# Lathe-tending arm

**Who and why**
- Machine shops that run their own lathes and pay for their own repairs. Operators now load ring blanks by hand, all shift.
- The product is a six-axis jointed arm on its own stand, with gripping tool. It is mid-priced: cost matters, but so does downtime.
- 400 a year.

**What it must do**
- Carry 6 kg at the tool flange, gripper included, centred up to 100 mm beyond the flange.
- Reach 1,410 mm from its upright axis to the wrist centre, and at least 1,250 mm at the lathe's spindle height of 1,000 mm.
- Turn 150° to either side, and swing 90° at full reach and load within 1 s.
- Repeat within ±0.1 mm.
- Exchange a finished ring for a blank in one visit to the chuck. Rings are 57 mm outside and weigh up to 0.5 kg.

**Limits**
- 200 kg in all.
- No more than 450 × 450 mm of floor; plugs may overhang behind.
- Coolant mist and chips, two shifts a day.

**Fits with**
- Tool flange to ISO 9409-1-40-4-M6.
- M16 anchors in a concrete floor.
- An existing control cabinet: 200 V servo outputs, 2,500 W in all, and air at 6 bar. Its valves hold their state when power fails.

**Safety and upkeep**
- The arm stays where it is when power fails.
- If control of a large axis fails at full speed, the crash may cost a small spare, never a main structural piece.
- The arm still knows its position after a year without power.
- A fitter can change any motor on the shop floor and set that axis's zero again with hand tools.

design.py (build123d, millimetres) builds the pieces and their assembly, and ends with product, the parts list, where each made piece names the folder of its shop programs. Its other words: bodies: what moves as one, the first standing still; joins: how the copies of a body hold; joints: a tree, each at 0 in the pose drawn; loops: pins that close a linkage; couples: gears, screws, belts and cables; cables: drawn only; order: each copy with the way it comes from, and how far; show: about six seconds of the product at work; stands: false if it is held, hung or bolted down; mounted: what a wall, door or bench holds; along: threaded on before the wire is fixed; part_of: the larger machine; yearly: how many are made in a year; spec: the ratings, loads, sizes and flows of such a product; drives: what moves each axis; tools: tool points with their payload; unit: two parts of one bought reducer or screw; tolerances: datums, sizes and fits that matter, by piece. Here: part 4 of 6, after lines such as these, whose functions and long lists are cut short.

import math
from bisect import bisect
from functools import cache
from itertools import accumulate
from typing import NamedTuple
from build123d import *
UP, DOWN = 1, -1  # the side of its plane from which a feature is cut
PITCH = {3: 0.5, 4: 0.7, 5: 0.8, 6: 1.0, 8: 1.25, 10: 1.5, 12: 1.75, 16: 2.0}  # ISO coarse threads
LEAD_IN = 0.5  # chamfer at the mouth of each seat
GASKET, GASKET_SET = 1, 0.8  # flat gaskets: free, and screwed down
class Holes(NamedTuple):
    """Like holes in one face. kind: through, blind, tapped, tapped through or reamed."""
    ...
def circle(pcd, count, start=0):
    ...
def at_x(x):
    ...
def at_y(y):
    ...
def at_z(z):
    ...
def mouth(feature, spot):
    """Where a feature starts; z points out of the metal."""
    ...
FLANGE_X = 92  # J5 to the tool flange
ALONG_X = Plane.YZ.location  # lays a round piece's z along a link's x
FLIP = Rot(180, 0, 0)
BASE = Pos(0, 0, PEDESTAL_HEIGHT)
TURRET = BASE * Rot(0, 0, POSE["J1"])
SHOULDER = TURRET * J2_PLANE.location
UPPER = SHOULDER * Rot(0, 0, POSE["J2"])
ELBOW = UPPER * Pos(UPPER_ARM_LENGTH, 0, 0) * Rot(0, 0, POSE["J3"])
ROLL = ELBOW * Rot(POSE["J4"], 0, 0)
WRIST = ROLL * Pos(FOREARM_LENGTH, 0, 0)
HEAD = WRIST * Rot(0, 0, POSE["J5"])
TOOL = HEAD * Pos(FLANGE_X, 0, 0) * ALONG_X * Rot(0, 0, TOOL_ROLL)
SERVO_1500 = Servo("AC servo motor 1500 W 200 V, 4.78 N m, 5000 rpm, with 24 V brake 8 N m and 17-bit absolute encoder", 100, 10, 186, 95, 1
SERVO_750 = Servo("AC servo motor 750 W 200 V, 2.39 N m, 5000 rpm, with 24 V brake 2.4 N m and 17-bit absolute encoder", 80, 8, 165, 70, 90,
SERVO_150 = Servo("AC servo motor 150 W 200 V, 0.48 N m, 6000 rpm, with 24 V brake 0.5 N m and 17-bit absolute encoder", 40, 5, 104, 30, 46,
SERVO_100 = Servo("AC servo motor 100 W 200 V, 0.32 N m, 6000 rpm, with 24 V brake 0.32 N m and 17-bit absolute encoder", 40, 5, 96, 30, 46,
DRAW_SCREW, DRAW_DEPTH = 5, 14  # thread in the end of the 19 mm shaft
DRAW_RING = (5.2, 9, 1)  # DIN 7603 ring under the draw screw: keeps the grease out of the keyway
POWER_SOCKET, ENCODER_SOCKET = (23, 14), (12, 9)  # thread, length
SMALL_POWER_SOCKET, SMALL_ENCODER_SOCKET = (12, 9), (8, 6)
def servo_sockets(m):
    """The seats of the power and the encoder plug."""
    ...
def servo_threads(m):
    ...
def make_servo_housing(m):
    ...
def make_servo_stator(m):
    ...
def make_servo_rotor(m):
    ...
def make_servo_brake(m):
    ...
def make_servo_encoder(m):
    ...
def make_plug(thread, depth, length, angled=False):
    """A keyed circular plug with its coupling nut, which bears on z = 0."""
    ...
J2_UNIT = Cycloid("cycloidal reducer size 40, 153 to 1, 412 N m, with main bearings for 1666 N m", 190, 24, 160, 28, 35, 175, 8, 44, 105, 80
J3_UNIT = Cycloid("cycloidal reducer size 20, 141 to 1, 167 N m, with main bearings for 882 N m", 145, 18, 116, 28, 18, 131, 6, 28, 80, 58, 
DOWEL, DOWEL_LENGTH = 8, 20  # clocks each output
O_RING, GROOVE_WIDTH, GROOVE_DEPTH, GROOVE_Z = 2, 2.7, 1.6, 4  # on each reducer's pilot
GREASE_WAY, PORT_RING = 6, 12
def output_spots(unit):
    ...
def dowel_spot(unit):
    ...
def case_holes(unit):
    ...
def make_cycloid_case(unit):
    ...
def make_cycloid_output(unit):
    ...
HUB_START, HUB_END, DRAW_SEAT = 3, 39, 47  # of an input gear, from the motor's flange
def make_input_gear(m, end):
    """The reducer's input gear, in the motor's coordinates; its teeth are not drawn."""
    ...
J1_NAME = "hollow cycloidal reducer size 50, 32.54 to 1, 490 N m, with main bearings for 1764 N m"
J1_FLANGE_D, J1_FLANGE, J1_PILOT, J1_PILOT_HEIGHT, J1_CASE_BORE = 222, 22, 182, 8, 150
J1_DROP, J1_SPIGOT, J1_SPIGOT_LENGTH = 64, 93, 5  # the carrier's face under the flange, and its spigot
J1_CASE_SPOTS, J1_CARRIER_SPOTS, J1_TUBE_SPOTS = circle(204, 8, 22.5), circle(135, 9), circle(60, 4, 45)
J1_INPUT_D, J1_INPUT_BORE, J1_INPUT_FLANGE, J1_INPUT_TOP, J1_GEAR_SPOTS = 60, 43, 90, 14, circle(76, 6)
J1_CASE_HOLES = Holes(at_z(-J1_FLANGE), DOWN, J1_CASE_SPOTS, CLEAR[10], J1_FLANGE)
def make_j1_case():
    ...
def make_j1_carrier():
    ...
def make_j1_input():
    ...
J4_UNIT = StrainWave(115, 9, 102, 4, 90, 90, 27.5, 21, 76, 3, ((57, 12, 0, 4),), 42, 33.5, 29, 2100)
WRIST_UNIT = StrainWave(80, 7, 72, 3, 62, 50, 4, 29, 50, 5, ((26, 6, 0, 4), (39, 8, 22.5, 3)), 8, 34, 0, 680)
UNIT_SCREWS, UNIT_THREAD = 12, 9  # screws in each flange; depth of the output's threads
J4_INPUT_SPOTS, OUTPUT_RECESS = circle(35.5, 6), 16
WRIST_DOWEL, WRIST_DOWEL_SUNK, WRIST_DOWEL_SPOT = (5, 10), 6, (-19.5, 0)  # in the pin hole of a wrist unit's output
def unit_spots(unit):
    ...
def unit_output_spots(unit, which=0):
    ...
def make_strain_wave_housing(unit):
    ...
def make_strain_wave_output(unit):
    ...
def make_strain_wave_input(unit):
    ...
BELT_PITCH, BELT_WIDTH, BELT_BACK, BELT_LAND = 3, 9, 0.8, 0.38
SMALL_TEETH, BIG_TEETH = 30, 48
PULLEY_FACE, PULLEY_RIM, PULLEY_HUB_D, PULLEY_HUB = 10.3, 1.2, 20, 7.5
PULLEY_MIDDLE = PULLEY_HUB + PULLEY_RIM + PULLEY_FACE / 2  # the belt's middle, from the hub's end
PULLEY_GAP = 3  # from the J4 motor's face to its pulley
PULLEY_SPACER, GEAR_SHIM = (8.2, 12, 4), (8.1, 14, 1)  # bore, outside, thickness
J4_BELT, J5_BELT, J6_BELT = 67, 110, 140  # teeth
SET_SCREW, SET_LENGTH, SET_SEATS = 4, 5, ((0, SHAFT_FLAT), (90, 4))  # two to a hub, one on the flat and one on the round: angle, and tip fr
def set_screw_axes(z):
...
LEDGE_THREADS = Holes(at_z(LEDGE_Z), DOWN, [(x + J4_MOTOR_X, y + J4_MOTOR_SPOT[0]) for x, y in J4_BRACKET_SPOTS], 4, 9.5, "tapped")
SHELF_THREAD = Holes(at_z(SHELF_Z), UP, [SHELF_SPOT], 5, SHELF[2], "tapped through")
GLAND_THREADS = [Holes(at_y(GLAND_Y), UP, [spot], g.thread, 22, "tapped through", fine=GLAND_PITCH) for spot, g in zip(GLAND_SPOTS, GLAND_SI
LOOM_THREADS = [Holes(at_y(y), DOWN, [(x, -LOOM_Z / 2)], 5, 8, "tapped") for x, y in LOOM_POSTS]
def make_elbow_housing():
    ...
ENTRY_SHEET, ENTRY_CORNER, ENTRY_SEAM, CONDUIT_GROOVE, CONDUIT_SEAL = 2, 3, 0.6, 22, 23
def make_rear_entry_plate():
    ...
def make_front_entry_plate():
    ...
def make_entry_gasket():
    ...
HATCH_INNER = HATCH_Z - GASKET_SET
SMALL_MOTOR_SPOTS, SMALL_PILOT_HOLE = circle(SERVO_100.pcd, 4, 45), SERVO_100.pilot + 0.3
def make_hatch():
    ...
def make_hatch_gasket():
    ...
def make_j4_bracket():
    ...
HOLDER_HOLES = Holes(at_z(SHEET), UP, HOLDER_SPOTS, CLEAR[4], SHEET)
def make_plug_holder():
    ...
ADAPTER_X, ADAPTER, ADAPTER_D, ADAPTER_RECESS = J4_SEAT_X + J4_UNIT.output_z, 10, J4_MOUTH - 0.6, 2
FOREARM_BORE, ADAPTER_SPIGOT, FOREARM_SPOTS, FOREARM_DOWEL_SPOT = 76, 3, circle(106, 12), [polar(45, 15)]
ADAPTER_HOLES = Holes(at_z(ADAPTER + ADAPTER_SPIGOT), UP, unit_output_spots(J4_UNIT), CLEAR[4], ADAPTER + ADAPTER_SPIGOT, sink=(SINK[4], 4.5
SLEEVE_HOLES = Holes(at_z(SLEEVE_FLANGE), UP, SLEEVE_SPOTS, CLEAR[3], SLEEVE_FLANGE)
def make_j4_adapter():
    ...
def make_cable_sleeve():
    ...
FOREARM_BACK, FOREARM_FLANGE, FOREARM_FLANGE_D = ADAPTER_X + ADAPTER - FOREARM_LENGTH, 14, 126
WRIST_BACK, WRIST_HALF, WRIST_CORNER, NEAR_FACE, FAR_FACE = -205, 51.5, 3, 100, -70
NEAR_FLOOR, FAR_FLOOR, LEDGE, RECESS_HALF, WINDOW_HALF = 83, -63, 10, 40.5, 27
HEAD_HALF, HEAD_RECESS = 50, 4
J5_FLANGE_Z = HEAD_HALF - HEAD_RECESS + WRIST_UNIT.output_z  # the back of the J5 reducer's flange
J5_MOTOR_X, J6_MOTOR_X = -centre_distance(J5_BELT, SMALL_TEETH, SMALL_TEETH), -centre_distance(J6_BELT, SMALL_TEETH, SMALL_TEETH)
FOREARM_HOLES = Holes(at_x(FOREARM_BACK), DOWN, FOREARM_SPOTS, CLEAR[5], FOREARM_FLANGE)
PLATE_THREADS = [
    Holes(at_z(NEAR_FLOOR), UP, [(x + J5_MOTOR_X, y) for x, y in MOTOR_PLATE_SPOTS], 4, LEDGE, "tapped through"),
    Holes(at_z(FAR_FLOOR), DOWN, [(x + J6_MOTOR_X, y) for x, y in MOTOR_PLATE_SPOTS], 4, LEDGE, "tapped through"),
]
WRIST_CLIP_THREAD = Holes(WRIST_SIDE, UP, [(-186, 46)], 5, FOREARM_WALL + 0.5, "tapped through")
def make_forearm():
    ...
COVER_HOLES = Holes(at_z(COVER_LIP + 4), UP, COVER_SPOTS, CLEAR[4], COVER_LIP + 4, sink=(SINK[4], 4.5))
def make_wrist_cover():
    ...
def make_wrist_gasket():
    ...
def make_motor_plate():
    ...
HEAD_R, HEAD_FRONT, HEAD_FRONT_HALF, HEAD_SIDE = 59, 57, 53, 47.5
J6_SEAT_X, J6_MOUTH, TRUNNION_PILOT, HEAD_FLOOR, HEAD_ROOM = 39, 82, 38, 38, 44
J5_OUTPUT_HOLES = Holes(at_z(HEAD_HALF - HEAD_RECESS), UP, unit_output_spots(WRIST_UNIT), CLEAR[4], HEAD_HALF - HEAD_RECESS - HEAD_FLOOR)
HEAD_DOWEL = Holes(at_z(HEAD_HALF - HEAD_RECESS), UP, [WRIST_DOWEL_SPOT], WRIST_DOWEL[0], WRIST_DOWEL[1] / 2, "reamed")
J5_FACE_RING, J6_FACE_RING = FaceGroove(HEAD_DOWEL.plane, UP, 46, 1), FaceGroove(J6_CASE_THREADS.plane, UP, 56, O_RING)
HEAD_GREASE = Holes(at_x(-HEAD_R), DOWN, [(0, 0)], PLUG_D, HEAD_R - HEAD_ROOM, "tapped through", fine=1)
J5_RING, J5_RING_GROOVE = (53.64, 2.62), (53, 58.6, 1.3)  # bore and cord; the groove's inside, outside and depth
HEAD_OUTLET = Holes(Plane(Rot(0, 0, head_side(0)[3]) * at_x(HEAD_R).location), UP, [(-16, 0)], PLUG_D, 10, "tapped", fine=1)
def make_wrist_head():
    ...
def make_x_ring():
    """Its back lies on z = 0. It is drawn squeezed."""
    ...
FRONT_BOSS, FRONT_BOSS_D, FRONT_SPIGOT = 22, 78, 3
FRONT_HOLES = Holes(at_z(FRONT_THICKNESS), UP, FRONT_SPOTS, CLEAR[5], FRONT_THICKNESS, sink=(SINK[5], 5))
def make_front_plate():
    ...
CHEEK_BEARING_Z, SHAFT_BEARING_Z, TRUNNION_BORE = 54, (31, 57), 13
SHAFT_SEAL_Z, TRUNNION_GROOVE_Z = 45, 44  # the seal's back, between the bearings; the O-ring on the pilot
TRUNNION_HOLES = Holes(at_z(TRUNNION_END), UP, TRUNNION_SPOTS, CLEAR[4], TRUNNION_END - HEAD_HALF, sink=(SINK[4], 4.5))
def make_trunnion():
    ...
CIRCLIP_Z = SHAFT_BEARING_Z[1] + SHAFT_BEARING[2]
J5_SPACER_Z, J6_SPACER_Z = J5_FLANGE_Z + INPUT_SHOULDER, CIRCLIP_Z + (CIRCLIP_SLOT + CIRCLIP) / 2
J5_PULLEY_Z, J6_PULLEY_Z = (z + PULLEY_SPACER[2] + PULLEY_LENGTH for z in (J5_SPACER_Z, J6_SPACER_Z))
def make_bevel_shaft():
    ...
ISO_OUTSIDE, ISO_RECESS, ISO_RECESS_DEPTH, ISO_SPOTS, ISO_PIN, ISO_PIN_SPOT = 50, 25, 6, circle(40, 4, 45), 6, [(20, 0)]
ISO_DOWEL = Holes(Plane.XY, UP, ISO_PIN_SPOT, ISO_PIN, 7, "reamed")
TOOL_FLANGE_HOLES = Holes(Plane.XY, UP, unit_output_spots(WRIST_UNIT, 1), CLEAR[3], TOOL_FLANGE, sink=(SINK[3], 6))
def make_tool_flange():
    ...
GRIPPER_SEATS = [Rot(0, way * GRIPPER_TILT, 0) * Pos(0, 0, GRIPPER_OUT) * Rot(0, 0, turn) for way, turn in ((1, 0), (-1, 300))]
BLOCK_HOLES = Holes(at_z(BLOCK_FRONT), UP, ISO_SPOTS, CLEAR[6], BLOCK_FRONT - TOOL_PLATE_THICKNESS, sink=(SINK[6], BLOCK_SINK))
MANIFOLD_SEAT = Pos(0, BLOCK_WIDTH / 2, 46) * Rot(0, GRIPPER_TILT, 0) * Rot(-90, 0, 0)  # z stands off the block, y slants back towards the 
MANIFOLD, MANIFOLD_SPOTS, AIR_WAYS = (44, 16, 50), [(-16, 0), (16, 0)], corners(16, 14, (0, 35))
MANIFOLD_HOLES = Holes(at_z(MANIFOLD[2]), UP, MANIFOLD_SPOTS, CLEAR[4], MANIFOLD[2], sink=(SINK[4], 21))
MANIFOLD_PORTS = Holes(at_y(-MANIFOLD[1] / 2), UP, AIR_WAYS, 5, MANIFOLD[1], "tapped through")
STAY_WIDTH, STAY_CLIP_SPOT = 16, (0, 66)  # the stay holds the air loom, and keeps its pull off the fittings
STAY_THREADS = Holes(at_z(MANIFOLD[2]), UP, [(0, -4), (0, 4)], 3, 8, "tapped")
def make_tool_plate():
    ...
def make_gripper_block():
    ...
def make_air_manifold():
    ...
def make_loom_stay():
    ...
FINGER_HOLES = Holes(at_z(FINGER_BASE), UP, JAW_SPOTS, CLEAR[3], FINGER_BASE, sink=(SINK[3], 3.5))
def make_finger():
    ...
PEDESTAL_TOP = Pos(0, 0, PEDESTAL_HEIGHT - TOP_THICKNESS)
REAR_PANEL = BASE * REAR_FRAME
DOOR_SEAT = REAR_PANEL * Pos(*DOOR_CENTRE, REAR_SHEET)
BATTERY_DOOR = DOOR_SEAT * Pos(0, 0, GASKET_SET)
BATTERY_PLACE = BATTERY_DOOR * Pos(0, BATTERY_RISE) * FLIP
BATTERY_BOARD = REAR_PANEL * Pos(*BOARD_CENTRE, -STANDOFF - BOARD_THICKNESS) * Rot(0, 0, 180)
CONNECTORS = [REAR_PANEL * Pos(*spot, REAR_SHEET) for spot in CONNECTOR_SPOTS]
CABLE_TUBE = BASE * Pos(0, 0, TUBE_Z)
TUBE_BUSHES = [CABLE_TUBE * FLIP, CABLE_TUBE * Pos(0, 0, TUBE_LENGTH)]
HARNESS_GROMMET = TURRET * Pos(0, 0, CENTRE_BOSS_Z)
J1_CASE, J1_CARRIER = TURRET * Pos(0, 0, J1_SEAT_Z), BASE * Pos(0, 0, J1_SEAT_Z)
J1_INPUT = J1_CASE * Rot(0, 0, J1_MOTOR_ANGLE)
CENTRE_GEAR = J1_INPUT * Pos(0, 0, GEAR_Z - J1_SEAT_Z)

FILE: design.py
J2_CASE, J2_OUTPUT = SHOULDER * Pos(0, 0, RING_FACE), UPPER * Pos(0, 0, RING_FACE)
J3_CASE, J3_OUTPUT = ELBOW * Pos(0, 0, J3_FACE), UPPER * ELBOW_END * Pos(0, 0, J3_FACE)
J4_CASE, J4_OUTPUT = (frame * Pos(J4_SEAT_X, 0, 0) * ALONG_X for frame in (ELBOW, ROLL))
J5_CASE, J5_OUTPUT = (frame * Pos(0, 0, J5_FLANGE_Z) * FLIP for frame in (WRIST, HEAD))
J6_CASE, J6_OUTPUT = HEAD * Pos(J6_SEAT_X, 0, 0) * ALONG_X, TOOL * Pos(0, 0, J6_SEAT_X - FLANGE_X)
J6_INPUT = J6_CASE * Rot(0, 0, 180 / MITRE_TEETH)
BRIDGES = [UPPER * bridge.floor.location for bridge in (SHOULDER_BRIDGE, ELBOW_BRIDGE)]
ENTRY_PLATES = ELBOW * Pos(0, 0, ENTRY_Z + GASKET_SET)
BIG_PULLEY = J4_CASE * Pos(0, 0, -J4_UNIT.input_length - BIG_PULLEY_LENGTH)
HATCH_PLATE, J4_BRACKET = ELBOW * Pos(0, 0, HATCH_INNER - HATCH_SHEET), ELBOW * Pos(J4_MOTOR_X, J4_MOTOR_SPOT[0], LEDGE_Z - SHEET)
J4_ADAPTER = ROLL * Pos(ADAPTER_X, 0, 0) * ALONG_X
CABLE_SLEEVE = J4_ADAPTER * Pos(0, 0, ADAPTER + ADAPTER_SPIGOT)
FOREARM_GROMMET = WRIST * Pos(FOREARM_GROMMET_X, 0, 0) * ALONG_X
PLUG_HOLDER = ELBOW * Pos(HOLDER_PLACE) * Rot(0, 0, 180)
LINE_PLUG_SEATS = {name: PLUG_HOLDER * Pos(SHEET, *spot) * Rot(0, 0, 180) for name, spot in zip(WRIST_LEADS, HOLDER_WINDOWS)}
WRIST_FACES = [WRIST * Pos(0, 0, NEAR_FACE), WRIST * Pos(0, 0, FAR_FACE) * FLIP]
COVERS = [face * Pos(0, 0, GASKET_SET) for face in WRIST_FACES]
SQUEEZED = Pos(0, 0, (GASKET_SET - GASKET) / 2)
TRUNNION = HEAD * FLIP
FRONT = HEAD * Pos(HEAD_FRONT, 0, 0) * ALONG_X
GRIPPERS = [TOOL * seat for seat in GRIPPER_SEATS]
JAWS = [gripper * Rot(0, 0, angle) for gripper in GRIPPERS for angle in JAW_ANGLES]
SWITCHES = [gripper * Rot(0, 0, angle) * Pos(SWITCH_SLOT_R, 0) for gripper, angle in zip(GRIPPERS, (30, 150))]
FINGERS = [jaw * Pos(0, 0, JAW_TOP) for jaw in JAWS]

MOTORS = {  # size, copy of that size, type, the body that carries it, place
    "J1": ("Medium", 1, SERVO_750, "turret", TURRET * J1_MOTOR_SEAT * FLIP),
    "J2": ("Large", 1, SERVO_1500, "turret", SHOULDER * Pos(0, 0, RING_BACK)),
    "J3": ("Medium", 2, SERVO_750, "elbow", ELBOW * Pos(0, 0, J3_MOTOR_Z) * Rot(0, 0, -90)),
    "J4": ("Small", 1, SERVO_150, "elbow", ELBOW * Pos(J4_MOTOR_X, *J4_MOTOR_SPOT) * ALONG_X),
    "J5": ("Wrist", 1, SERVO_100, "forearm", WRIST * Pos(J5_MOTOR_X, 0, NEAR_FLOOR)),
    "J6": ("Wrist", 2, SERVO_100, "forearm", WRIST * Pos(J6_MOTOR_X, 0, FAR_FLOOR) * FLIP),
}
MOTOR = {axis: motor[-1] for axis, motor in MOTORS.items()}
ROTOR = {**MOTOR, "J1": MOTOR["J1"] * Rot(0, 0, 180 / PINION_TEETH)}
J2_GEAR_END, J3_GEAR_END = RING_FACE - RING_BACK - 2, J3_FACE - J3_MOTOR_Z - 2
POWER_PLUG, ENCODER_PLUG, ANGLED_PLUG = (*POWER_SOCKET, 62), (*ENCODER_SOCKET, 40), (*POWER_SOCKET, 52)
SMALL_PLUGS = {"Small power plug": (*SMALL_POWER_SOCKET, 26), "Small encoder plug": (*SMALL_ENCODER_SOCKET, 20)}  # angled
PLUG_SEATS = {axis: [place * seat for seat in servo_sockets(m)] for axis, (_, _, m, _, place) in MOTORS.items()}
MAIN_AXES, WRIST_AXES = ("J1", "J2", "J3"), ("J4", "J5", "J6")

PULLEYS = {  # body: place of its small pulley
    "J4 rotor": MOTOR["J4"] * Pos(0, 0, PULLEY_GAP),
    "J5 rotor": MOTOR["J5"] * Pos(0, 0, J5_PULLEY_Z - NEAR_FLOOR) * FLIP,
    "J6 rotor": MOTOR["J6"] * Pos(0, 0, J6_PULLEY_Z + FAR_FLOOR) * FLIP,
    "J5 input": WRIST * Pos(0, 0, J5_PULLEY_Z) * FLIP,
    "bevel shaft": TRUNNION * Pos(0, 0, J6_PULLEY_Z) * FLIP,
}
SPACERS = [("J5 input", WRIST * Pos(0, 0, J5_SPACER_Z)), ("bevel shaft", TRUNNION * Pos(0, 0, J6_SPACER_Z))]
MITRE_GEARS = {"bevel shaft": TRUNNION, "J6 input": J6_INPUT * Pos(0, 0, -J6_SEAT_X)}  # one is backed by a collar, one by a shoulder and the shim that sets the backlash
SET_SCREWS = [
    (body, place * axis * Pos(0, 0, tip + SET_LENGTH))
    for wheels, z in ((PULLEYS, PULLEY_HUB / 2), (MITRE_GEARS, MITRE_SCREW_Z))
    for body, place in wheels.items()
    for axis, (_, tip) in zip(set_screw_axes(z), SET_SEATS)
]
J4_BELT_PLACE = ELBOW * Pos(J4_BELT_X, 0, 0) * ALONG_X * Rot(0, 0, math.degrees(math.atan2(*J4_MOTOR_SPOT[::-1])))
J5_BELT_PLACE, J6_BELT_PLACE = (PULLEYS[f"{axis} rotor"] * Pos(0, 0, PULLEY_MIDDLE) for axis in ("J5", "J6"))


def heads(frame, holes):
    """Where the heads of the screws bear."""
    return [frame * mouth(holes, spot) * Pos(0, 0, -holes.sink[1]) for spot in holes.spots]


def on_top(frame, holes, height):
    """The same, over a part of that height that lies on tapped holes."""
    return [place * Pos(0, 0, height) for place in heads(frame, holes)]


def motor_heads(axis):
    m, place = MOTORS[axis][2], MOTOR[axis]
    return heads(place, Holes(at_z(-m.flange if m.sockets else SHEET), DOWN if m.sockets else UP, circle(m.pcd, 4, 45), m.screw, 0))


def unit_heads(place, unit, side):
    return heads(place, Holes(at_z(unit.flange if side == UP else 0), side, unit_spots(unit), unit.screw, 0))


ANCHORS = [Pos(*spot, PLATE) for spot in ANCHOR_SPOTS]
BASE_WASHERS = heads(BASE, BASE_BOLTS)
HARNESS_CLIP, EARTH = (post * Rot(0, 0, turn) for post, turn in zip(heads(BASE, POST_THREADS), (-90, 180)))
CONDUIT_BRACKET = TURRET * BRACKET_SEAT
CONDUIT_CLIPS = [
    ("turret", on_top(CONDUIT_BRACKET, BRACKET_CLIP_HOLE, -BRACKET_BAR)[0] * Rot(0, 0, 90) * FLIP),
    ("upper arm", BRIDGES[0] * Pos(*BRIDGE_CLIP_HOLE.spots[0], SHOULDER_BRIDGE.height - SHEET) * Rot(0, 0, 90) * FLIP),
]
LOOM_CLIPS = [heads(ELBOW, holes)[0] * Rot(0, 0, 90) for holes in LOOM_THREADS]
BRIDGE_CLIP, WRIST_CLIP = heads(BRIDGES[0], BRIDGE_CLIP_HOLE)[0] * Rot(0, 0, -90), heads(WRIST, WRIST_CLIP_THREAD)[0] * Rot(0, 0, -90)
MANIFOLD_PLACE = TOOL * MANIFOLD_SEAT
LOOM_STAY = MANIFOLD_PLACE * Pos(0, 0, MANIFOLD[2])
STAY_CLIP, LEAD_CLIP = LOOM_STAY * Pos(STAY_CLIP_SPOT) * Rot(0, 0, 150) * FLIP, heads(ELBOW, SHELF_THREAD)[0] * Rot(0, 0, 90)
HOSE_CLIPS = [*[("elbow", place) for place in LOOM_CLIPS], ("upper arm", BRIDGE_CLIP), ("forearm", WRIST_CLIP), ("tool", STAY_CLIP)]
LOCK_NUTS = [CONDUIT_CLIPS[1], CONDUIT_CLIPS[0], HOSE_CLIPS[5]]
SWITCH_SCREWS = [heads(switch, SWITCH_THREAD)[0] * Pos(0, 0, -SWITCH_SCREW_SUNK) for switch in SWITCHES]
GREASE_PLUGS = [
    (body, heads(frame, holes)[0])
    for body, frame, holes in (
        ("base", BASE, J1_OUTLET),
        ("turret", TURRET, J1_GREASE),
        ("turret", TURRET, J2_GREASE),
        ("upper arm", UPPER, J2_OUTLET),
        ("elbow", ELBOW, J3_GREASE),
        ("upper arm", UPPER, J3_OUTLET),
        ("head", HEAD, HEAD_GREASE),
        ("head", HEAD, HEAD_OUTLET),
    )
]
PORT_RINGS = [
    ("base", on_top(BASE, J1_PORT, GROOVE_DEPTH / 2)[0]),
    *[("upper arm", place * Pos(0, 0, unit.output_z + GROOVE_DEPTH / 2)) for place, unit in ((J2_OUTPUT, J2_UNIT), (J3_OUTPUT, J3_UNIT))],
]
DRAW_RINGS = [("J1 rotor", heads(ROTOR["J1"], PINION_HOLE)[0]), *[(f"{axis} rotor", ROTOR[axis] * Pos(0, 0, DRAW_SEAT)) for axis in MAIN_AXES[1:]]]
GLANDS = [heads(ELBOW, holes)[0] for holes in GLAND_THREADS]
FITTINGS = [
    *[place for gripper in GRIPPERS for place in heads(gripper, GRIPPER_PORTS)],
    *heads(MANIFOLD_PLACE, MANIFOLD_PORTS),
    *heads(MANIFOLD_PLACE, MANIFOLD_PORTS._replace(plane=at_y(MANIFOLD[1] / 2), side=DOWN)),
]
STANDOFFS = heads(REAR_PANEL, REAR_BOARD_HOLES._replace(plane=Plane.XY, side=DOWN))
BOARD_HOLES = Holes(Plane.XY, DOWN, BOARD_SPOTS, 3, 0)
CLIP_TOP, ON_RING = Pos(0, 0, CLIP_BAND), Pos(0, 0, DRAW_RING[2])

SCREWS = {  # cap screws 12.9: thread, length, body, places
    "Connector plate screw": (5, 12, "base", on_top(BASE, REAR_THREADS, GASKET_SET + REAR_SHEET)),
    "Connector screw": (4, 8, "base", on_top(REAR_PANEL, REAR_CONNECTOR_THREADS, CONNECTOR_FLANGE)),
    "Board screw": (3, 8, "base", heads(BATTERY_BOARD, BOARD_HOLES)),
    "Standoff screw": (3, 8, "base", heads(REAR_PANEL, REAR_BOARD_HOLES)),
    "Door screw": (3, 8, "base", on_top(REAR_PANEL, REAR_DOOR_THREADS, GASKET_SET + DOOR_SHEET)),
    "Earth screw": (5, 10, "base", [EARTH * Pos(0, 0, LUG[2] + EARTH_WASHER[2])]),
    "Harness clip screw, thread lock": (5, 10, "base", [HARNESS_CLIP * CLIP_TOP]),
    "Battery screw": (3, 5, "base", [BATTERY_PLACE * Pos(*spot, 2) for spot in BATTERY_SPOTS]),
    "J1 carrier screw": (10, 35, "base", heads(BASE, CARRIER_HOLES)),
    "Cable tube screw": (4, 12, "base", heads(CABLE_TUBE, TUBE_HOLES)),
    "J1 case screw": (10, 40, "turret", heads(J1_CASE, J1_CASE_HOLES)),
    "Centre gear screw, thread lock": (5, 12, "centre gear", heads(CENTRE_GEAR, GEAR_HOLES)),
    "J1 motor screw": (6, 20, "turret", motor_heads("J1")),
    "J1 draw screw, thread lock": (5, 30, "J1 rotor", [DRAW_RINGS[0][1] * ON_RING]),
    "Conduit bracket screw, thread lock": (6, 16, "turret", heads(CONDUIT_BRACKET, BRACKET_HOLES)),
    "Turret clip screw": (5, 16, "turret", heads(CONDUIT_BRACKET, BRACKET_CLIP_HOLE)),
    "J2 case screw": (8, 40, "turret", heads(J2_CASE, case_holes(J2_UNIT))),
    "J2 motor screw": (8, 25, "turret", motor_heads("J2")),
    "J2 draw screw, thread lock": (5, 25, "J2 rotor", [DRAW_RINGS[1][1] * ON_RING]),
    "J2 output screw": (12, 35, "upper arm", heads(UPPER, J2_ARM_HOLES)),
    "J3 output screw": (10, 30, "upper arm", heads(UPPER, J3_ARM_HOLES)),
    "Bridge screw, thread lock": (4, 12, "upper arm", [place for holes in BRIDGE_THREADS for place in on_top(UPPER, holes, SHEET)]),
    "Bridge clip screw": (5, 14, "upper arm", [BRIDGE_CLIP * CLIP_TOP]),
    "J3 case screw": (6, 25, "elbow", heads(J3_CASE, case_holes(J3_UNIT))),
    "J3 motor screw": (6, 20, "elbow", motor_heads("J3")),
    "J3 draw screw, thread lock": (5, 25, "J3 rotor", [DRAW_RINGS[2][1] * ON_RING]),
    "Entry plate screw": (4, 10, "elbow", on_top(ELBOW, ENTRY_THREADS, GASKET_SET + ENTRY_SHEET)),
    "Hose clip screw, thread lock": (5, 8, "elbow", [place * CLIP_TOP for place in LOOM_CLIPS]),
    "Wrist clip screw, thread lock": (5, 8, "forearm", [WRIST_CLIP * CLIP_TOP]),
    "Hatch screw, thread lock": (4, 12, "elbow", on_top(ELBOW, HATCH_THREADS, GASKET_SET + HATCH_SHEET)),
    "J4 bracket screw, thread lock": (4, 12, "elbow", on_top(ELBOW, LEDGE_THREADS, SHEET)),
    "Lead clip screw, thread lock": (5, 10, "elbow", [LEAD_CLIP * CLIP_TOP]),
    "Plug holder screw, thread lock": (4, 12, "elbow", heads(PLUG_HOLDER, HOLDER_HOLES)),
    "J4 motor screw, thread lock": (4, 8, "elbow", motor_heads("J4")),
    "J4 case screw": (4, 20, "elbow", unit_heads(J4_CASE, J4_UNIT, UP)),
    "J4 pulley screw, thread lock": (3, 16, "J4 input", heads(BIG_PULLEY, BIG_PULLEY_HOLES)),
    "J4 output screw": (4, 16, "forearm", heads(J4_ADAPTER, ADAPTER_HOLES)),
    "Sleeve screw, thread lock": (3, 10, "forearm", heads(CABLE_SLEEVE, SLEEVE_HOLES)),
    "Forearm screw": (5, 20, "forearm", heads(WRIST, FOREARM_HOLES._replace(plane=at_x(FOREARM_BACK + FOREARM_FLANGE), side=UP))),
    "J5 case screw": (3, 12, "forearm", unit_heads(J5_CASE, WRIST_UNIT, DOWN)),
    "Wrist motor screw, thread lock": (4, 8, "forearm", motor_heads("J5") + motor_heads("J6")),

    "Motor plate screw, thread lock": (4, 10, "forearm", [place for holes in PLATE_THREADS for place in on_top(WRIST, holes, SHEET)]),
    "Wrist cover screw": (4, 12, "forearm", [place for cover in COVERS for place in heads(cover, COVER_HOLES)]),
    "J5 output screw, thread lock": (4, 16, "head", heads(HEAD, J5_OUTPUT_HOLES._replace(plane=at_z(HEAD_FLOOR), side=DOWN))),
    "Trunnion screw": (4, 20, "head", heads(TRUNNION, TRUNNION_HOLES)),
    "J6 case screw": (3, 12, "head", unit_heads(J6_CASE, WRIST_UNIT, UP)),
    "Front plate screw": (5, 16, "head", heads(FRONT, FRONT_HOLES)),
    "J6 output screw": (3, 25, "tool", heads(TOOL, TOOL_FLANGE_HOLES)),
    "Tool screw": (6, 70, "tool", heads(TOOL, BLOCK_HOLES)),
    "Gripper screw": (4, 45, "tool", [place for gripper in GRIPPERS for place in heads(gripper, GRIPPER_HOLES)]),
    "Manifold screw": (4, 35, "tool", heads(MANIFOLD_PLACE, MANIFOLD_HOLES)),
    "Stay screw, thread lock": (3, 10, "tool", on_top(MANIFOLD_PLACE, STAY_THREADS, SHEET)),
    "Stay clip screw": (5, 14, "tool", [LOOM_STAY * Pos(*STAY_CLIP_SPOT, SHEET)]),
    "Finger screw, thread lock": (3, 10, None, [place for finger in FINGERS for place in heads(finger, FINGER_HOLES)]),
}
WITH_WASHERS = ("J4 bracket screw, thread lock", "Motor plate screw, thread lock", "J5 output screw, thread lock")  # captive ones
BUTTON_HEADS = ("Wrist motor screw, thread lock",)  # the belts run over them
ANCHOR_LENGTH = WASHER + PLATE  # drawn down to the floor, which holds the rest
BASE_BOLT_LENGTH, FOREARM_DOWEL_SIZE, TOOL_DOWEL_SIZE = 40, (5, 12), (ISO_PIN, 30)
O_RINGS = {axis: pilot - 2 * GROOVE_DEPTH for axis, pilot in zip((*MAIN_AXES, "J4", "Tube", "Trunnion"), (J1_PILOT, J2_UNIT.pilot, J3_UNIT.pilot, J4_UNIT.back_d, TUBE_D, TRUNNION_PILOT))}
FACE_RINGS = {"J5": J5_FACE_RING, "J6": J6_FACE_RING}


def screws(name):
    d, length, _, places = SCREWS[name]
    screw = make_button_screw(d, length) if name in BUTTON_HEADS else make_cap_screw(d, length, CAPTIVE_WASHER * (name in WITH_WASHERS))
    return [(place, screw) for place in places]


def face_ring(axis):
    groove = FACE_RINGS[axis]
    return mouth(groove, (0, 0)) * Pos(0, 0, -groove.depth / 2) * make_o_ring(groove.d, groove.cord)


def motors(size):
    return [(m, MOTOR[axis], ROTOR[axis]) for axis, (its_size, _, m, _, _) in MOTORS.items() if its_size == size]


if __name__ == "__main__":
    assembly = Compound(children=[
        Location() * make_pedestal_foot(),  # Pedestal foot-1
        Pos(0, 0, PLATE) * make_pedestal_column(),  # Pedestal column-1
        PEDESTAL_TOP * make_pedestal_top(),  # Pedestal top-1
        *[place * make_ring(*BOLT_WASHER) for place in ANCHORS + BASE_WASHERS],  # Washer
        *[place * Pos(0, 0, WASHER) * make_hex_bolt(ANCHOR_LENGTH) for place in ANCHORS],  # Anchor bolt
        *[place * Pos(0, 0, WASHER) * make_hex_bolt(BASE_BOLT_LENGTH) for place in BASE_WASHERS],  # Base bolt
        BASE * Pos(BASE_DOWEL_SPOTS[0]) * make_locator(False),  # Base dowel-1
        BASE * Pos(BASE_DOWEL_SPOTS[1]) * Rot(0, 0, DIAMOND_ANGLE) * make_locator(True),  # Diamond pin-1
        BASE * make_base(),  # Base-1
        BASE * REAR_FRAME * Pos(0, 0, -GASKET_SET) * SQUEEZED * make_connector_gasket(),  # Connector gasket-1
        REAR_PANEL * make_connector_plate(),  # Connector plate-1
        *[place * make_connector() for place in CONNECTORS],  # Connector
        *[place * make_hood() for place in CONNECTORS],  # Connector hood
        *[place * make_standoff() for place in STANDOFFS],  # Standoff
        BATTERY_BOARD * make_battery_board(),  # Battery board-1
        DOOR_SEAT * SQUEEZED * make_door_gasket(),  # Door gasket-1
        BATTERY_DOOR * make_battery_door(),  # Battery door-1
        BATTERY_PLACE * make_battery(),  # Encoder battery-1
        EARTH * make_earth_lug(),  # Earth lug-1
        EARTH * make_lug_sleeve(),  # Earth lug sleeve-1
        EARTH * Pos(0, 0, LUG[2]) * make_ring(*EARTH_WASHER),  # Earth washer-1
        CABLE_TUBE * make_cable_tube(),  # Cable tube-1
        *[place * make_tube_bush() for place in TUBE_BUSHES],  # Tube bush
        BASE * Pos(0, 0, DISC_Z - V_RING_WIDTH) * make_v_ring(),  # J1 V-ring-1
        CABLE_TUBE * Pos(0, 0, TUBE_GROOVE_Z) * make_o_ring(O_RINGS["Tube"]),  # Tube O-ring-1
        HARNESS_GROMMET * make_harness_grommet(),  # Harness grommet-1
        J1_CARRIER * make_j1_carrier(),  # J1 reducer carrier-1
        J1_CASE * make_j1_case(),  # J1 reducer case-1
        J1_INPUT * make_j1_input(),  # J1 reducer input-1
        J1_CASE * Pos(0, 0, GROOVE_Z) * make_o_ring(O_RINGS["J1"]),  # J1 O-ring-1
        CENTRE_GEAR * make_centre_gear(),  # Centre gear-1
        CENTRE_GEAR * Pos(0, 0, GEAR_SHOULDER) * make_bearing_ring(GEAR_BEARING, False),  # Gear bearing inner ring-1
        CENTRE_GEAR * Pos(0, 0, GEAR_SHOULDER) * make_bearing_ring(GEAR_BEARING, True),  # Gear bearing outer ring-1
        TURRET * Pos(0, 0, TUBE_SEAL_Z) * FLIP * make_lip_seal(TUBE_SEAL),  # Tube seal-1
        TURRET * make_turret(),  # Turret-1
        ROTOR["J1"] * make_j1_pinion(),  # J1 pinion-1
        CONDUIT_BRACKET * make_conduit_bracket(),  # Conduit bracket-1
        J2_CASE * make_cycloid_case(J2_UNIT),  # J2 reducer case-1
        J2_OUTPUT * make_cycloid_output(J2_UNIT),  # J2 reducer output-1
        ROTOR["J2"] * make_input_gear(SERVO_1500, J2_GEAR_END),  # J2 reducer input gear-1
        J2_CASE * Pos(0, 0, -GROOVE_Z) * make_o_ring(O_RINGS["J2"]),  # J2 O-ring-1
        UPPER * make_upper_arm(),  # Upper arm-1
        *[place * Pos(*dowel_spot(unit)[0], unit.output_z - DOWEL_LENGTH / 2) * make_dowel(DOWEL, DOWEL_LENGTH) for place, unit in ((J2_OUTPUT, J2_UNIT), (J3_OUTPUT, J3_UNIT))],  # Arm dowel
        BRIDGES[0] * make_shoulder_bridge(),  # Shoulder bridge-1
        BRIDGES[1] * make_elbow_bridge(),  # Elbow bridge-1
        J3_CASE * make_cycloid_case(J3_UNIT),  # J3 reducer case-1
        J3_OUTPUT * make_cycloid_output(J3_UNIT),  # J3 reducer output-1
        ROTOR["J3"] * make_input_gear(SERVO_750, J3_GEAR_END),  # J3 reducer input gear-1
        J3_CASE * Pos(0, 0, -GROOVE_Z) * make_o_ring(O_RINGS["J3"]),  # J3 O-ring-1
        ELBOW * make_elbow_housing(),  # Elbow housing-1
        ELBOW * Pos(0, 0, ENTRY_Z) * SQUEEZED * make_entry_gasket(),  # Entry gasket-1
        ENTRY_PLATES * make_rear_entry_plate(),  # Rear entry plate-1
        ENTRY_PLATES * make_front_entry_plate(),  # Front entry plate-1
        ELBOW * Pos(0, 0, HATCH_INNER) * SQUEEZED * make_hatch_gasket(),  # Hatch gasket-1
        HATCH_PLATE * make_hatch(),  # Hatch-1
        J4_BRACKET * make_j4_bracket(),  # J4 motor bracket-1
        J4_CASE * make_strain_wave_housing(J4_UNIT),  # J4 reducer housing-1
        J4_OUTPUT * make_strain_wave_output(J4_UNIT),  # J4 reducer output-1
        J4_CASE * make_strain_wave_input(J4_UNIT),  # J4 reducer input-1
        J4_CASE * Pos(0, 0, -GROOVE_Z) * make_o_ring(O_RINGS["J4"]),  # J4 O-ring-1
        ELBOW * ALONG_X * Pos(0, 0, NOSE_X - J4_SEAL_DEPTH + J4_SEAL[2]) * FLIP * make_lip_seal(J4_SEAL),  # J4 seal-1
        BIG_PULLEY * make_big_pulley(),  # Big pulley-1
        J4_BELT_PLACE * make_belt(J4_BELT, BIG_TEETH, SMALL_TEETH),  # J4 belt-1
        J4_ADAPTER * make_j4_adapter(),  # J4 adapter-1
        J4_ADAPTER * Pos(*FOREARM_DOWEL_SPOT[0], ADAPTER - FOREARM_DOWEL_SIZE[1] / 2) * make_dowel(*FOREARM_DOWEL_SIZE),  # Forearm dowel-1
        CABLE_SLEEVE * make_cable_sleeve(),  # Cable sleeve-1
        WRIST * make_forearm(),  # Forearm-1
        FOREARM_GROMMET * make_forearm_grommet(),  # Forearm grommet-1
        PLUG_HOLDER * make_plug_holder(),  # Plug holder-1
        LINE_PLUG_SEATS["J5 power"] * make_line_plug(LINE_PLUGS["J5 power"]),  # J5 power lead plug-1
        LINE_PLUG_SEATS["J5 encoder"] * make_line_plug(LINE_PLUGS["J5 encoder"]),  # J5 encoder lead plug-1
        LINE_PLUG_SEATS["J6 power"] * make_line_plug(LINE_PLUGS["J6 power"]),  # J6 power lead plug-1
        LINE_PLUG_SEATS["J6 encoder"] * make_line_plug(LINE_PLUGS["J6 encoder"]),  # J6 encoder lead plug-1
        *[place * SQUEEZED * make_wrist_gasket() for place in WRIST_FACES],  # Wrist gasket
        *[place * make_wrist_cover() for place in COVERS],  # Wrist cover
        *[MOTOR[axis] * make_motor_plate() for axis in ("J5", "J6")],  # Motor plate
        J5_BELT_PLACE * make_belt(J5_BELT, SMALL_TEETH, SMALL_TEETH),  # J5 belt-1
        J6_BELT_PLACE * make_belt(J6_BELT, SMALL_TEETH, SMALL_TEETH),  # J6 belt-1
        J5_CASE * make_strain_wave_housing(WRIST_UNIT),  # J5 reducer housing-1
        J5_OUTPUT * make_strain_wave_output(WRIST_UNIT),  # J5 reducer output-1
        J5_CASE * make_strain_wave_input(WRIST_UNIT),  # J5 reducer input-1
        HEAD * Pos(*WRIST_DOWEL_SPOT, HEAD_HALF - HEAD_RECESS - HEAD_DOWEL.depth) * make_dowel(*WRIST_DOWEL),  # Head dowel-1
        HEAD * make_wrist_head(),  # Wrist head-1
        TRUNNION * make_trunnion(),  # Trunnion-1
        TRUNNION * Pos(0, 0, TRUNNION_GROOVE_Z) * make_o_ring(O_RINGS["Trunnion"]),  # Trunnion O-ring-1
        TRUNNION * Pos(0, 0, SHAFT_SEAL_Z) * FLIP * make_lip_seal(SHAFT_SEAL),  # Shaft seal-1
        HEAD * face_ring("J5"),  # J5 O-ring-1
        HEAD * face_ring("J6"),  # J6 O-ring-1
        HEAD * Pos(0, 0, HEAD_HALF - J5_RING_GROOVE[2]) * make_x_ring(),  # J5 X-ring-1
        TRUNNION * Pos(0, 0, CHEEK_BEARING_Z) * make_bearing_ring(CHEEK_BEARING, False),  # Cheek bearing inner ring-1
        TRUNNION * Pos(0, 0, CHEEK_BEARING_Z) * make_bearing_ring(CHEEK_BEARING, True),  # Cheek bearing outer ring-1
        *[TRUNNION * Pos(0, 0, z) * make_bearing_ring(SHAFT_BEARING, False) for z in SHAFT_BEARING_Z],  # Shaft bearing inner ring
        *[TRUNNION * Pos(0, 0, z) * make_bearing_ring(SHAFT_BEARING, True) for z in SHAFT_BEARING_Z],  # Shaft bearing outer ring
        TRUNNION * make_bevel_shaft(),  # Bevel shaft-1
        TRUNNION * Pos(0, 0, CIRCLIP_Z + 0.05) * make_circlip(),  # Circlip-1
        *[place * make_mitre_gear() for place in MITRE_GEARS.values()],  # Mitre gear
        MITRE_GEARS["J6 input"] * Pos(0, 0, MITRE_BACK) * make_ring(*GEAR_SHIM),  # Gear shim-1
        *[place * make_ring(*PULLEY_SPACER) for _, place in SPACERS],  # Pulley spacer
        *[place * make_small_pulley() for place in PULLEYS.values()],  # Small pulley
        *[place * make_grub(SET_SCREW, SET_LENGTH) for _, place in SET_SCREWS],  # Set screw, thread lock
        J6_CASE * make_strain_wave_housing(WRIST_UNIT),  # J6 reducer housing-1
        J6_OUTPUT * make_strain_wave_output(WRIST_UNIT),  # J6 reducer output-1
        J6_INPUT * make_strain_wave_input(WRIST_UNIT),  # J6 reducer input-1
        FRONT * make_front_plate(),  # Front plate-1
        FRONT * Pos(0, 0, FRONT_BOSS - LEAD_IN) * FLIP * make_lip_seal(FLANGE_SEAL),  # Flange seal-1
        TOOL * make_tool_flange(),  # Tool flange-1
        TOOL * Pos(*ISO_PIN_SPOT[0], -ISO_DOWEL.depth) * make_dowel(*TOOL_DOWEL_SIZE),  # Tool dowel-1
        TOOL * make_tool_plate(),  # Tool plate-1
        TOOL * make_gripper_block(),  # Gripper block-1
        MANIFOLD_PLACE * make_air_manifold(),  # Air manifold-1
        LOOM_STAY * make_loom_stay(),  # Loom stay-1
        *[place * make_air_fitting() for place in FITTINGS],  # Air fitting
        *[place * make_gripper_body() for place in GRIPPERS],  # Gripper body
        *[place * make_gripper_piston() for place in GRIPPERS],  # Gripper piston
        *[place * make_gripper_jaw() for place in JAWS],  # Gripper jaw
        *[place * make_gripper_switch() for place in SWITCHES],  # Gripper switch
        *[place * make_grub(*SWITCH_SCREW) for place in SWITCH_SCREWS],  # Switch screw
        *[place * make_finger() for place in FINGERS],  # Finger
        *[place * make_servo_housing(m) for m, place, _ in motors("Large")],  # Large motor housing
        *[place * make_servo_stator(m) for m, place, _ in motors("Large")],  # Large motor stator
        *[place * make_servo_rotor(m) for m, _, place in motors("Large")],  # Large motor rotor
        *[place * make_servo_brake(m) for m, place, _ in motors("Large")],  # Large motor brake
        *[place * make_servo_encoder(m) for m, place, _ in motors("Large")],  # Large motor encoder
        *[place * make_servo_housing(m) for m, place, _ in motors("Medium")],  # Medium motor housing
        *[place * make_servo_stator(m) for m, place, _ in motors("Medium")],  # Medium motor stator
        *[place * make_servo_rotor(m) for m, _, place in motors("Medium")],  # Medium motor rotor
        *[place * make_servo_brake(m) for m, place, _ in motors("Medium")],  # Medium motor brake
        *[place * make_servo_encoder(m) for m, place, _ in motors("Medium")],  # Medium motor encoder
        *[place * make_servo_housing(m) for m, place, _ in motors("Small")],  # Small motor housing
        *[place * make_servo_stator(m) for m, place, _ in motors("Small")],  # Small motor stator
        *[place * make_servo_rotor(m) for m, _, place in motors("Small")],  # Small motor rotor
        *[place * make_servo_brake(m) for m, place, _ in motors("Small")],  # Small motor brake
        *[place * make_servo_encoder(m) for m, place, _ in motors("Small")],  # Small motor encoder
        *[place * make_servo_housing(m) for m, place, _ in motors("Wrist")],  # Wrist motor housing
        *[place * make_servo_stator(m) for m, place, _ in motors("Wrist")],  # Wrist motor stator
        *[place * make_servo_rotor(m) for m, _, place in motors("Wrist")],  # Wrist motor rotor
        *[place * make_servo_brake(m) for m, place, _ in motors("Wrist")],  # Wrist motor brake
        *[place * make_servo_encoder(m) for m, place, _ in motors("Wrist")],  # Wrist motor encoder
        *[MOTOR[axis] * Pos(0, 0, SEAL_DEPTH - MOTOR_SEAL[2]) * make_lip_seal(MOTOR_SEAL) for axis in MAIN_AXES],  # Motor seal
        PLUG_SEATS["J1"][0] * make_plug(*ANGLED_PLUG, True),  # Angled power plug-1
        *[PLUG_SEATS[axis][0] * make_plug(*POWER_PLUG) for axis in MAIN_AXES[1:]],  # Power plug
        *[PLUG_SEATS[axis][1] * make_plug(*ENCODER_PLUG) for axis in MAIN_AXES],  # Encoder plug
        *[PLUG_SEATS[axis][0] * make_plug(*SMALL_PLUGS["Small power plug"], True) for axis in WRIST_AXES],  # Small power plug
        *[PLUG_SEATS[axis][1] * make_plug(*SMALL_PLUGS["Small encoder plug"], True) for axis in WRIST_AXES],  # Small encoder plug
        *[place * make_ring(*DRAW_RING) for _, place in DRAW_RINGS],  # Sealing ring
        BASE * Pos(*J1_STOP.spot, J1_STOP_TOP - STOP_PIN[1]) * make_dowel(*STOP_PIN),  # Stop pin-1
        BASE * Pos(*J1_STOP.spot, J1_STOP_Z) * make_ring(*STOP_SLEEVE),  # Stop sleeve-1
        *[TURRET * face.location * make_buffer(J2_BUFFER) for face in J2_ANVIL_FACES],  # J2 buffer
        *[UPPER * face.location * make_buffer(J3_BUFFER) for face in J3_FLANKS],  # J3 buffer
        *[place * make_o_ring(PORT_RING) for _, place in PORT_RINGS],  # Port O-ring
        *[place * make_grub(PLUG_D, PLUG_LENGTH) for _, place in GREASE_PLUGS],  # Grease plug
        *[place * make_p_clip(CONDUIT) for _, place in CONDUIT_CLIPS],  # Conduit clip
        *[place * make_p_clip(AIR_LOOM) for _, place in HOSE_CLIPS],  # Hose clip
        HARNESS_CLIP * make_p_clip(HARNESS_GRIP),  # Harness clip-1
        LEAD_CLIP * make_p_clip(LEAD_GRIP),  # Lead clip-1
        *[place * CLIP_TOP * make_lock_nut() for _, place in LOCK_NUTS],  # Lock nut
        GLANDS[0] * make_gland(POWER_GLAND, HARNESS["J3 power"][0]),  # Cable gland-1
        GLANDS[1] * make_gland(ENCODER_GLAND, HARNESS["J3 encoder"][0]),  # Small cable gland-1
        *[place * screw for place, screw in screws("Connector plate screw")],  # Connector plate screw
        *[place * screw for place, screw in screws("Connector screw")],  # Connector screw
        *[place * screw for place, screw in screws("Board screw")],  # Board screw
        *[place * screw for place, screw in screws("Standoff screw")],  # Standoff screw
        *[place * screw for place, screw in screws("Door screw")],  # Door screw
        *[place * screw for place, screw in screws("Earth screw")],  # Earth screw
        *[place * screw for place, screw in screws("Harness clip screw, thread lock")],  # Harness clip screw, thread lock
        *[place * screw for place, screw in screws("Battery screw")],  # Battery screw
        *[place * screw for place, screw in screws("J1 carrier screw")],  # J1 carrier screw
        *[place * screw for place, screw in screws("Cable tube screw")],  # Cable tube screw
        *[place * screw for place, screw in screws("J1 case screw")],  # J1 case screw
        *[place * screw for place, screw in screws("Centre gear screw, thread lock")],  # Centre gear screw, thread lock
        *[place * screw for place, screw in screws("J1 motor screw")],  # J1 motor screw
        *[place * screw for place, screw in screws("J1 draw screw, thread lock")],  # J1 draw screw, thread lock
        *[place * screw for place, screw in screws("Conduit bracket screw, thread lock")],  # Conduit bracket screw, thread lock
        *[place * screw for place, screw in screws("Turret clip screw")],  # Turret clip screw
        *[place * screw for place, screw in screws("J2 case screw")],  # J2 case screw
        *[place * screw for place, screw in screws("J2 motor screw")],  # J2 motor screw
        *[place * screw for place, screw in screws("J2 draw screw, thread lock")],  # J2 draw screw, thread lock
        *[place * screw for place, screw in screws("J2 output screw")],  # J2 output screw
        *[place * screw for place, screw in screws("J3 output screw")],  # J3 output screw
        *[place * screw for place, screw in screws("Bridge screw, thread lock")],  # Bridge screw, thread lock

        *[place * screw for place, screw in screws("Bridge clip screw")],  # Bridge clip screw
        *[place * screw for place, screw in screws("J3 case screw")],  # J3 case screw
        *[place * screw for place, screw in screws("J3 motor screw")],  # J3 motor screw
        *[place * screw for place, screw in screws("J3 draw screw, thread lock")],  # J3 draw screw, thread lock
        *[place * screw for place, screw in screws("Entry plate screw")],  # Entry plate screw
        *[place * screw for place, screw in screws("Hose clip screw, thread lock")],  # Hose clip screw, thread lock
        *[place * screw for place, screw in screws("Wrist clip screw, thread lock")],  # Wrist clip screw, thread lock
        *[place * screw for place, screw in screws("Hatch screw, thread lock")],  # Hatch screw, thread lock
        *[place * screw for place, screw in screws("J4 bracket screw, thread lock")],  # J4 bracket screw, thread lock
        *[place * screw for place, screw in screws("Lead clip screw, thread lock")],  # Lead clip screw, thread lock
        *[place * screw for place, screw in screws("Plug holder screw, thread lock")],  # Plug holder screw, thread lock
        *[place * screw for place, screw in screws("J4 motor screw, thread lock")],  # J4 motor screw, thread lock
        *[place * screw for place, screw in screws("J4 case screw")],  # J4 case screw
        *[place * screw for place, screw in screws("J4 pulley screw, thread lock")],  # J4 pulley screw, thread lock
        *[place * screw for place, screw in screws("J4 output screw")],  # J4 output screw
        *[place * screw for place, screw in screws("Sleeve screw, thread lock")],  # Sleeve screw, thread lock
        *[place * screw for place, screw in screws("Forearm screw")],  # Forearm screw
        *[place * screw for place, screw in screws("J5 case screw")],  # J5 case screw
        *[place * screw for place, screw in screws("Wrist motor screw, thread lock")],  # Wrist motor screw, thread lock
        *[place * screw for place, screw in screws("Motor plate screw, thread lock")],  # Motor plate screw, thread lock
        *[place * screw for place, screw in screws("Wrist cover screw")],  # Wrist cover screw
        *[place * screw for place, screw in screws("J5 output screw, thread lock")],  # J5 output screw, thread lock
        *[place * screw for place, screw in screws("Trunnion screw")],  # Trunnion screw
        *[place * screw for place, screw in screws("J6 case screw")],  # J6 case screw
        *[place * screw for place, screw in screws("Front plate screw")],  # Front plate screw
        *[place * screw for place, screw in screws("J6 output screw")],  # J6 output screw
        *[place * screw for place, screw in screws("Tool screw")],  # Tool screw
        *[place * screw for place, screw in screws("Gripper screw")],  # Gripper screw
        *[place * screw for place, screw in screws("Manifold screw")],  # Manifold screw
        *[place * screw for place, screw in screws("Stay screw, thread lock")],  # Stay screw, thread lock
        *[place * screw for place, screw in screws("Stay clip screw")],  # Stay clip screw
        *[place * screw for place, screw in screws("Finger screw, thread lock")],  # Finger screw, thread lock
    ])


# ---------------------------------------------------------------- the product


def copies(name, first=1, last=None):
    """Names of copies; of screws, all unless a range is given."""
    last = last or (len(SCREWS[name][3]) if name in SCREWS else first)
    return [f"{name}-{k}" for k in range(first, last + 1)]


def one(*names):
    return [name if name[-1].isdigit() and "-" in name[-3:] else f"{name}-1" for name in names]


def carried(name, table):
    """Copy and body, for a table of (body, place)."""
    return [(f"{name}-{k}", body) for k, (body, _) in enumerate(table, 1)]


def at(frame, x=0, y=0, z=0):
    return [round(v, 3) for v in (frame * Pos(x, y, z)).position]


def way(frame, x=0, y=0, z=1):
    return [round(v, 6) for v in ((frame * Pos(x, y, z)).position - frame.position).normalized()]


def thread(place, d, length, pitch=0, male=False):
    """From a place, along its -z."""
    return {"male": male, "d": d, "pitch": pitch or PITCH[d], "from": at(place), "to": at(place, z=-length)}


def tapped(z, spots, d, length, side=UP):
    return [thread(mouth(Holes(at_z(z), side, spots, d, length), spot), d, length) for spot in spots]


def bought(name, grams, finish="steel", material="steel", threads=()):
    return {"bought": name, "grams": round(grams, 1), "finish": finish, "material": material, **({"threads": list(threads)} if threads else {})}


def motor_pieces(size):
    m = motors(size)[0][0]
    sockets = [thread(seat * FLIP, d, length, 1, True) for seat, (d, length) in zip(servo_sockets(m), servo_threads(m))]
    return {
        f"{size} motor housing": bought(m.name, 0.46 * m.grams, BLACK, "aluminium", sockets + ([] if m.sockets else tapped(0, SMALL_MOTOR_SPOTS, m.screw, m.flange))),
        f"{size} motor stator": bought(m.name, 0.24 * m.grams, "copper"),
        f"{size} motor rotor": bought(m.name, 0.16 * m.grams, threads=tapped(m.shaft_length, [(0, 0)], DRAW_SCREW, DRAW_DEPTH) if m.sockets else ()),
        f"{size} motor brake": bought(m.name, 0.12 * m.grams, "zinc steel"),
        f"{size} motor encoder": bought(m.name, 0.02 * m.grams, "green plastic", "FR4"),
    }


def cycloid_pieces(axis, unit):
    return {
        f"{axis} reducer case": bought(unit.name, 0.4 * unit.grams, "blackened steel"),
        f"{axis} reducer output": bought(unit.name, 0.6 * unit.grams - 150, threads=tapped(unit.output_z, output_spots(unit), unit.output_screw, 2 * unit.output_screw)),
        f"{axis} reducer input gear": bought(unit.name, 150),
    }


def strain_wave_pieces(axis, unit, name):
    output = [t for which, (*_, d) in enumerate(unit.output_circles) for t in tapped(unit.output_z, unit_output_spots(unit, which), d, UNIT_THREAD)]
    return {
        f"{axis} reducer housing": bought(name, 0.6 * unit.grams),
        f"{axis} reducer output": bought(name, 0.31 * unit.grams, threads=output),
        f"{axis} reducer input": bought(name, 0.09 * unit.grams, threads=tapped(-unit.input_length, J4_INPUT_SPOTS, 3, 5.5, DOWN) if unit.bore else ()),
    }


def bearing_pieces(name, size, rating, grams, seals):
    sold = "thin section bearing {} x {} x {}, radial, {} kN, play C3, {}".format(*size, rating, seals)
    return {f"{name} inner ring": bought(sold, 0.4 * grams), f"{name} outer ring": bought(sold, 0.6 * grams)}


def seal_piece(size, grams, kind="type A", rubber="NBR"):
    return bought("rotary shaft seal {} x {} x {}, {}, {}".format(*size, kind, rubber.lower()), grams, "black rubber", f"rubber {rubber}")


def gland_piece(g):
    name = "cable gland M{} x {} with strain relief, {} to {} mm".format(g.thread, GLAND_PITCH, *g.leads)
    return bought(name, g.grams, "black plastic", "PA6", [thread(Location(), g.thread, GLAND_THREAD, GLAND_PITCH, True)])


def belt_piece(teeth):
    return bought(f"timing belt HTD 3M, 3 mm pitch, {BELT_WIDTH} wide, endless, {teeth * BELT_PITCH} long, {teeth} teeth", teeth / 15, "black rubber", "rubber CR")


def buffer_piece(b):
    return bought(f"polyurethane stop buffer {b.d} x {b.height}, 95 Shore A, on a steel plate with stud M{b.thread} x {b.stud}", b.grams, "#dcdcd2 plastic", "TPU", [thread(Location(), b.thread, b.stud, male=True)])


def set_screw_threads(z):
    return [thread(axis * Pos(0, 0, PULLEY_HUB_D / 2), SET_SCREW, 6) for axis in set_screw_axes(z)]


def plug_piece(name, size, grams, finish):
    return bought(name, grams, finish, "zinc", [thread(FLIP, size[0], size[1], 1)])


WHITE, BLACK, GREY = "#e6e9ea paint", "#15171a paint", "#d5dadd paint"
RATIOS = {"J4": 50, "J5": 80, "J6": 50}
MADE = {
    "Pedestal foot": ("mild steel S235", GREY),
    "Pedestal column": ("mild steel S235", GREY),
    "Pedestal top": ("mild steel S235", GREY),
    "Base": ("cast iron", BLACK),
    "Connector plate": ("mild steel S235", BLACK),
    "Connector gasket": ("rubber NBR", "black rubber"),
    "Door gasket": ("rubber NBR", "black rubber"),
    "Battery door": ("mild steel S235", BLACK),
    "Battery board": ("FR4", "green"),
    "Cable tube": ("steel C45", "blackened steel"),
    "Centre gear": ("case-hardening steel 16MnCr5", "steel"),
    "J1 pinion": ("case-hardening steel 16MnCr5", "steel"),
    "Turret": ("ductile iron", WHITE),
    "Conduit bracket": ("mild steel S235", BLACK),
    "Upper arm": ("ductile iron", WHITE),
    "Shoulder bridge": ("mild steel S235", "#4a5158 paint"),
    "Elbow bridge": ("mild steel S235", BLACK),
    "Elbow housing": ("aluminium A356", WHITE),
    "Entry gasket": ("rubber NBR", "black rubber"),
    "Rear entry plate": ("mild steel S235", WHITE),
    "Front entry plate": ("mild steel S235", WHITE),
    "Hatch": ("aluminium 5052-H32", WHITE),
    "Hatch gasket": ("rubber NBR", "black rubber"),
    "J4 motor bracket": ("mild steel S235", "zinc steel"),
    "J4 adapter": ("aluminium 7075-T6", "aluminium"),
    "Cable sleeve": ("acetal (POM)", "white plastic"),
    "Forearm": ("aluminium A356", WHITE),
    "Wrist cover": ("aluminium A356", WHITE),
    "Wrist gasket": ("rubber NBR", "black rubber"),
    "Motor plate": ("mild steel S235", "zinc steel"),
    "Wrist head": ("aluminium A356", WHITE),
    "Front plate": ("aluminium 6061-T6", WHITE),
    "Trunnion": ("steel C45", "steel"),
    "Bevel shaft": ("alloy steel 42CrMo4", "steel"),
    "Tool flange": ("alloy steel 42CrMo4", "blackened steel"),
    "Tool plate": ("aluminium 6061-T6", "aluminium"),
    "Gripper block": ("aluminium 6061-T6", "aluminium"),
    "Air manifold": ("aluminium 6061-T6", "aluminium"),
    "Finger": ("aluminium 6061-T6", "aluminium"),
    "Loom stay": ("mild steel S235", BLACK),
    "Plug holder": ("mild steel S235", "zinc steel"),
}
GRIPPER_NAME = f"three-jaw gripper with double-acting air cylinder and magnetic piston, bore {GRIPPER_BORE}, {2 * JAW_STROKE} stroke across, 6 bar"
CONNECTOR_NAME = "heavy-duty connector size 16B, 40 contacts 16 A 500 V and earth, coded, bulkhead housing with gasket and two levers, and its hood"
LUG_NAME = "crimp ring terminal M5, blue, 1.5-2.5 mm2"
SHAFT_BEARING_NAME = "deep groove ball bearing 698-2RS, {} x {} x {}, 2.2 kN, play C3, sealed on both sides".format(*SHAFT_BEARING)
J1_GRAMS = 14600

PIECES = {
    **{name: {"folder": name.lower().replace(" ", "_"), "material": material, "finish": finish} for name, (material, finish) in MADE.items()},
    **{name: {"bought": f"ISO{7380 if name in BUTTON_HEADS else 4762} M{d}x{length}", "finish": "blackened steel"} for name, (d, length, _, _) in SCREWS.items() if name not in WITH_WASHERS},
    **{
        name: bought(f"socket cap screw M{d} x {length} with captive washer, 12.9", 2.2, "blackened steel", threads=[thread(Location(), d, length - CAPTIVE_WASHER, male=True)])
        for name, (d, length, _, _) in SCREWS.items()
        if name in WITH_WASHERS
    },
    "Lock nut": {"bought": "ISO7040 M5"},
    "Washer": {"bought": "ISO7089 M16"},
    "Anchor bolt": {**bought("floor anchor bolt M16, hexagon head, 8.8", 67, "zinc steel", threads=[thread(Location(), 16, ANCHOR_LENGTH, male=True)]), "hosted": True},  # its thread is in an anchor in the cell's concrete floor
    "Base bolt": {"bought": f"ISO4017 M16x{BASE_BOLT_LENGTH}"},
    "Base dowel": bought("locating pin DIN 6321 B, round, {} g6 x {}, hardened".format(*LOCATOR), 8),
    "Diamond pin": bought("locating pin DIN 6321 C, diamond, {} g6 x {}, hardened".format(*LOCATOR), 6),
    "Arm dowel": {"bought": f"ISO2338 {DOWEL}x{DOWEL_LENGTH}"},
    "Forearm dowel": {"bought": "ISO2338 {}x{}".format(*FOREARM_DOWEL_SIZE)},
    "Tool dowel": {"bought": "ISO2338 {}x{}".format(*TOOL_DOWEL_SIZE)},
    "Head dowel": {"bought": "ISO2338 {}x{}".format(*WRIST_DOWEL)},
    "Stop pin": {"bought": "ISO2338 {}x{}".format(*STOP_PIN)},
    "Set screw, thread lock": {"bought": f"ISO4026 M{SET_SCREW}x{SET_LENGTH}"},
    "Shaft bearing inner ring": bought(SHAFT_BEARING_NAME, 2.9),
    "Shaft bearing outer ring": bought(SHAFT_BEARING_NAME, 4.3),
    **bearing_pieces("Gear bearing", GEAR_BEARING, 6.1, 52, "open"),
    **bearing_pieces("Cheek bearing", CHEEK_BEARING, 11.4, 105, "sealed on both sides"),
    **{name: piece for size in ("Large", "Medium", "Small", "Wrist") for name, piece in motor_pieces(size).items()},
    "J1 reducer case": bought(J1_NAME, 0.38 * J1_GRAMS),
    "J1 reducer carrier": bought(J1_NAME, 0.58 * J1_GRAMS, threads=tapped(-J1_DROP, J1_CARRIER_SPOTS, 10, 20, DOWN) + tapped(-J1_DROP - J1_SPIGOT_LENGTH, J1_TUBE_SPOTS, 4, 10, DOWN)),
    "J1 reducer input": bought(J1_NAME, 0.04 * J1_GRAMS, threads=tapped(J1_INPUT_TOP, J1_GEAR_SPOTS, 5, 7.7)),
    **cycloid_pieces("J2", J2_UNIT),
    **cycloid_pieces("J3", J3_UNIT),
    **strain_wave_pieces("J4", J4_UNIT, f"strain wave reducer, hollow unit 25, {RATIOS['J4']} to 1, 39 N m, bore 29, with crossed roller bearing"),
    **strain_wave_pieces("J5", WRIST_UNIT, f"strain wave reducer, input shaft unit 17, {RATIOS['J5']} to 1, 22 N m, with crossed roller bearing"),
    **strain_wave_pieces("J6", WRIST_UNIT, f"strain wave reducer, input shaft unit 17, {RATIOS['J6']} to 1, 16 N m, with crossed roller bearing"),
    **{f"{axis} O-ring": bought(f"O-ring {int(d)} x {O_RING}, NBR 70", d / 80, "black rubber", "rubber NBR") for axis, d in {**O_RINGS, "Port": PORT_RING}.items()},
    **{f"{axis} O-ring": bought(f"O-ring {g.d} x {g.cord}, NBR 70", g.d * g.cord**2 / 320, "black rubber", "rubber NBR") for axis, g in FACE_RINGS.items()},
    "J4 seal": seal_piece(J4_SEAL, 45, "type AS with dust lip"),
    "Shaft seal": seal_piece(SHAFT_SEAL, 2, rubber="FKM"),
    "J5 X-ring": bought("X-ring {} x {}, NBR 70".format(*J5_RING), 1.1, "black rubber", "rubber NBR"),
    "Motor seal": seal_piece(MOTOR_SEAL, 14),
    "Tube seal": seal_piece(TUBE_SEAL, 12),
    "Flange seal": seal_piece(FLANGE_SEAL, 22),
    "J4 belt": belt_piece(J4_BELT),
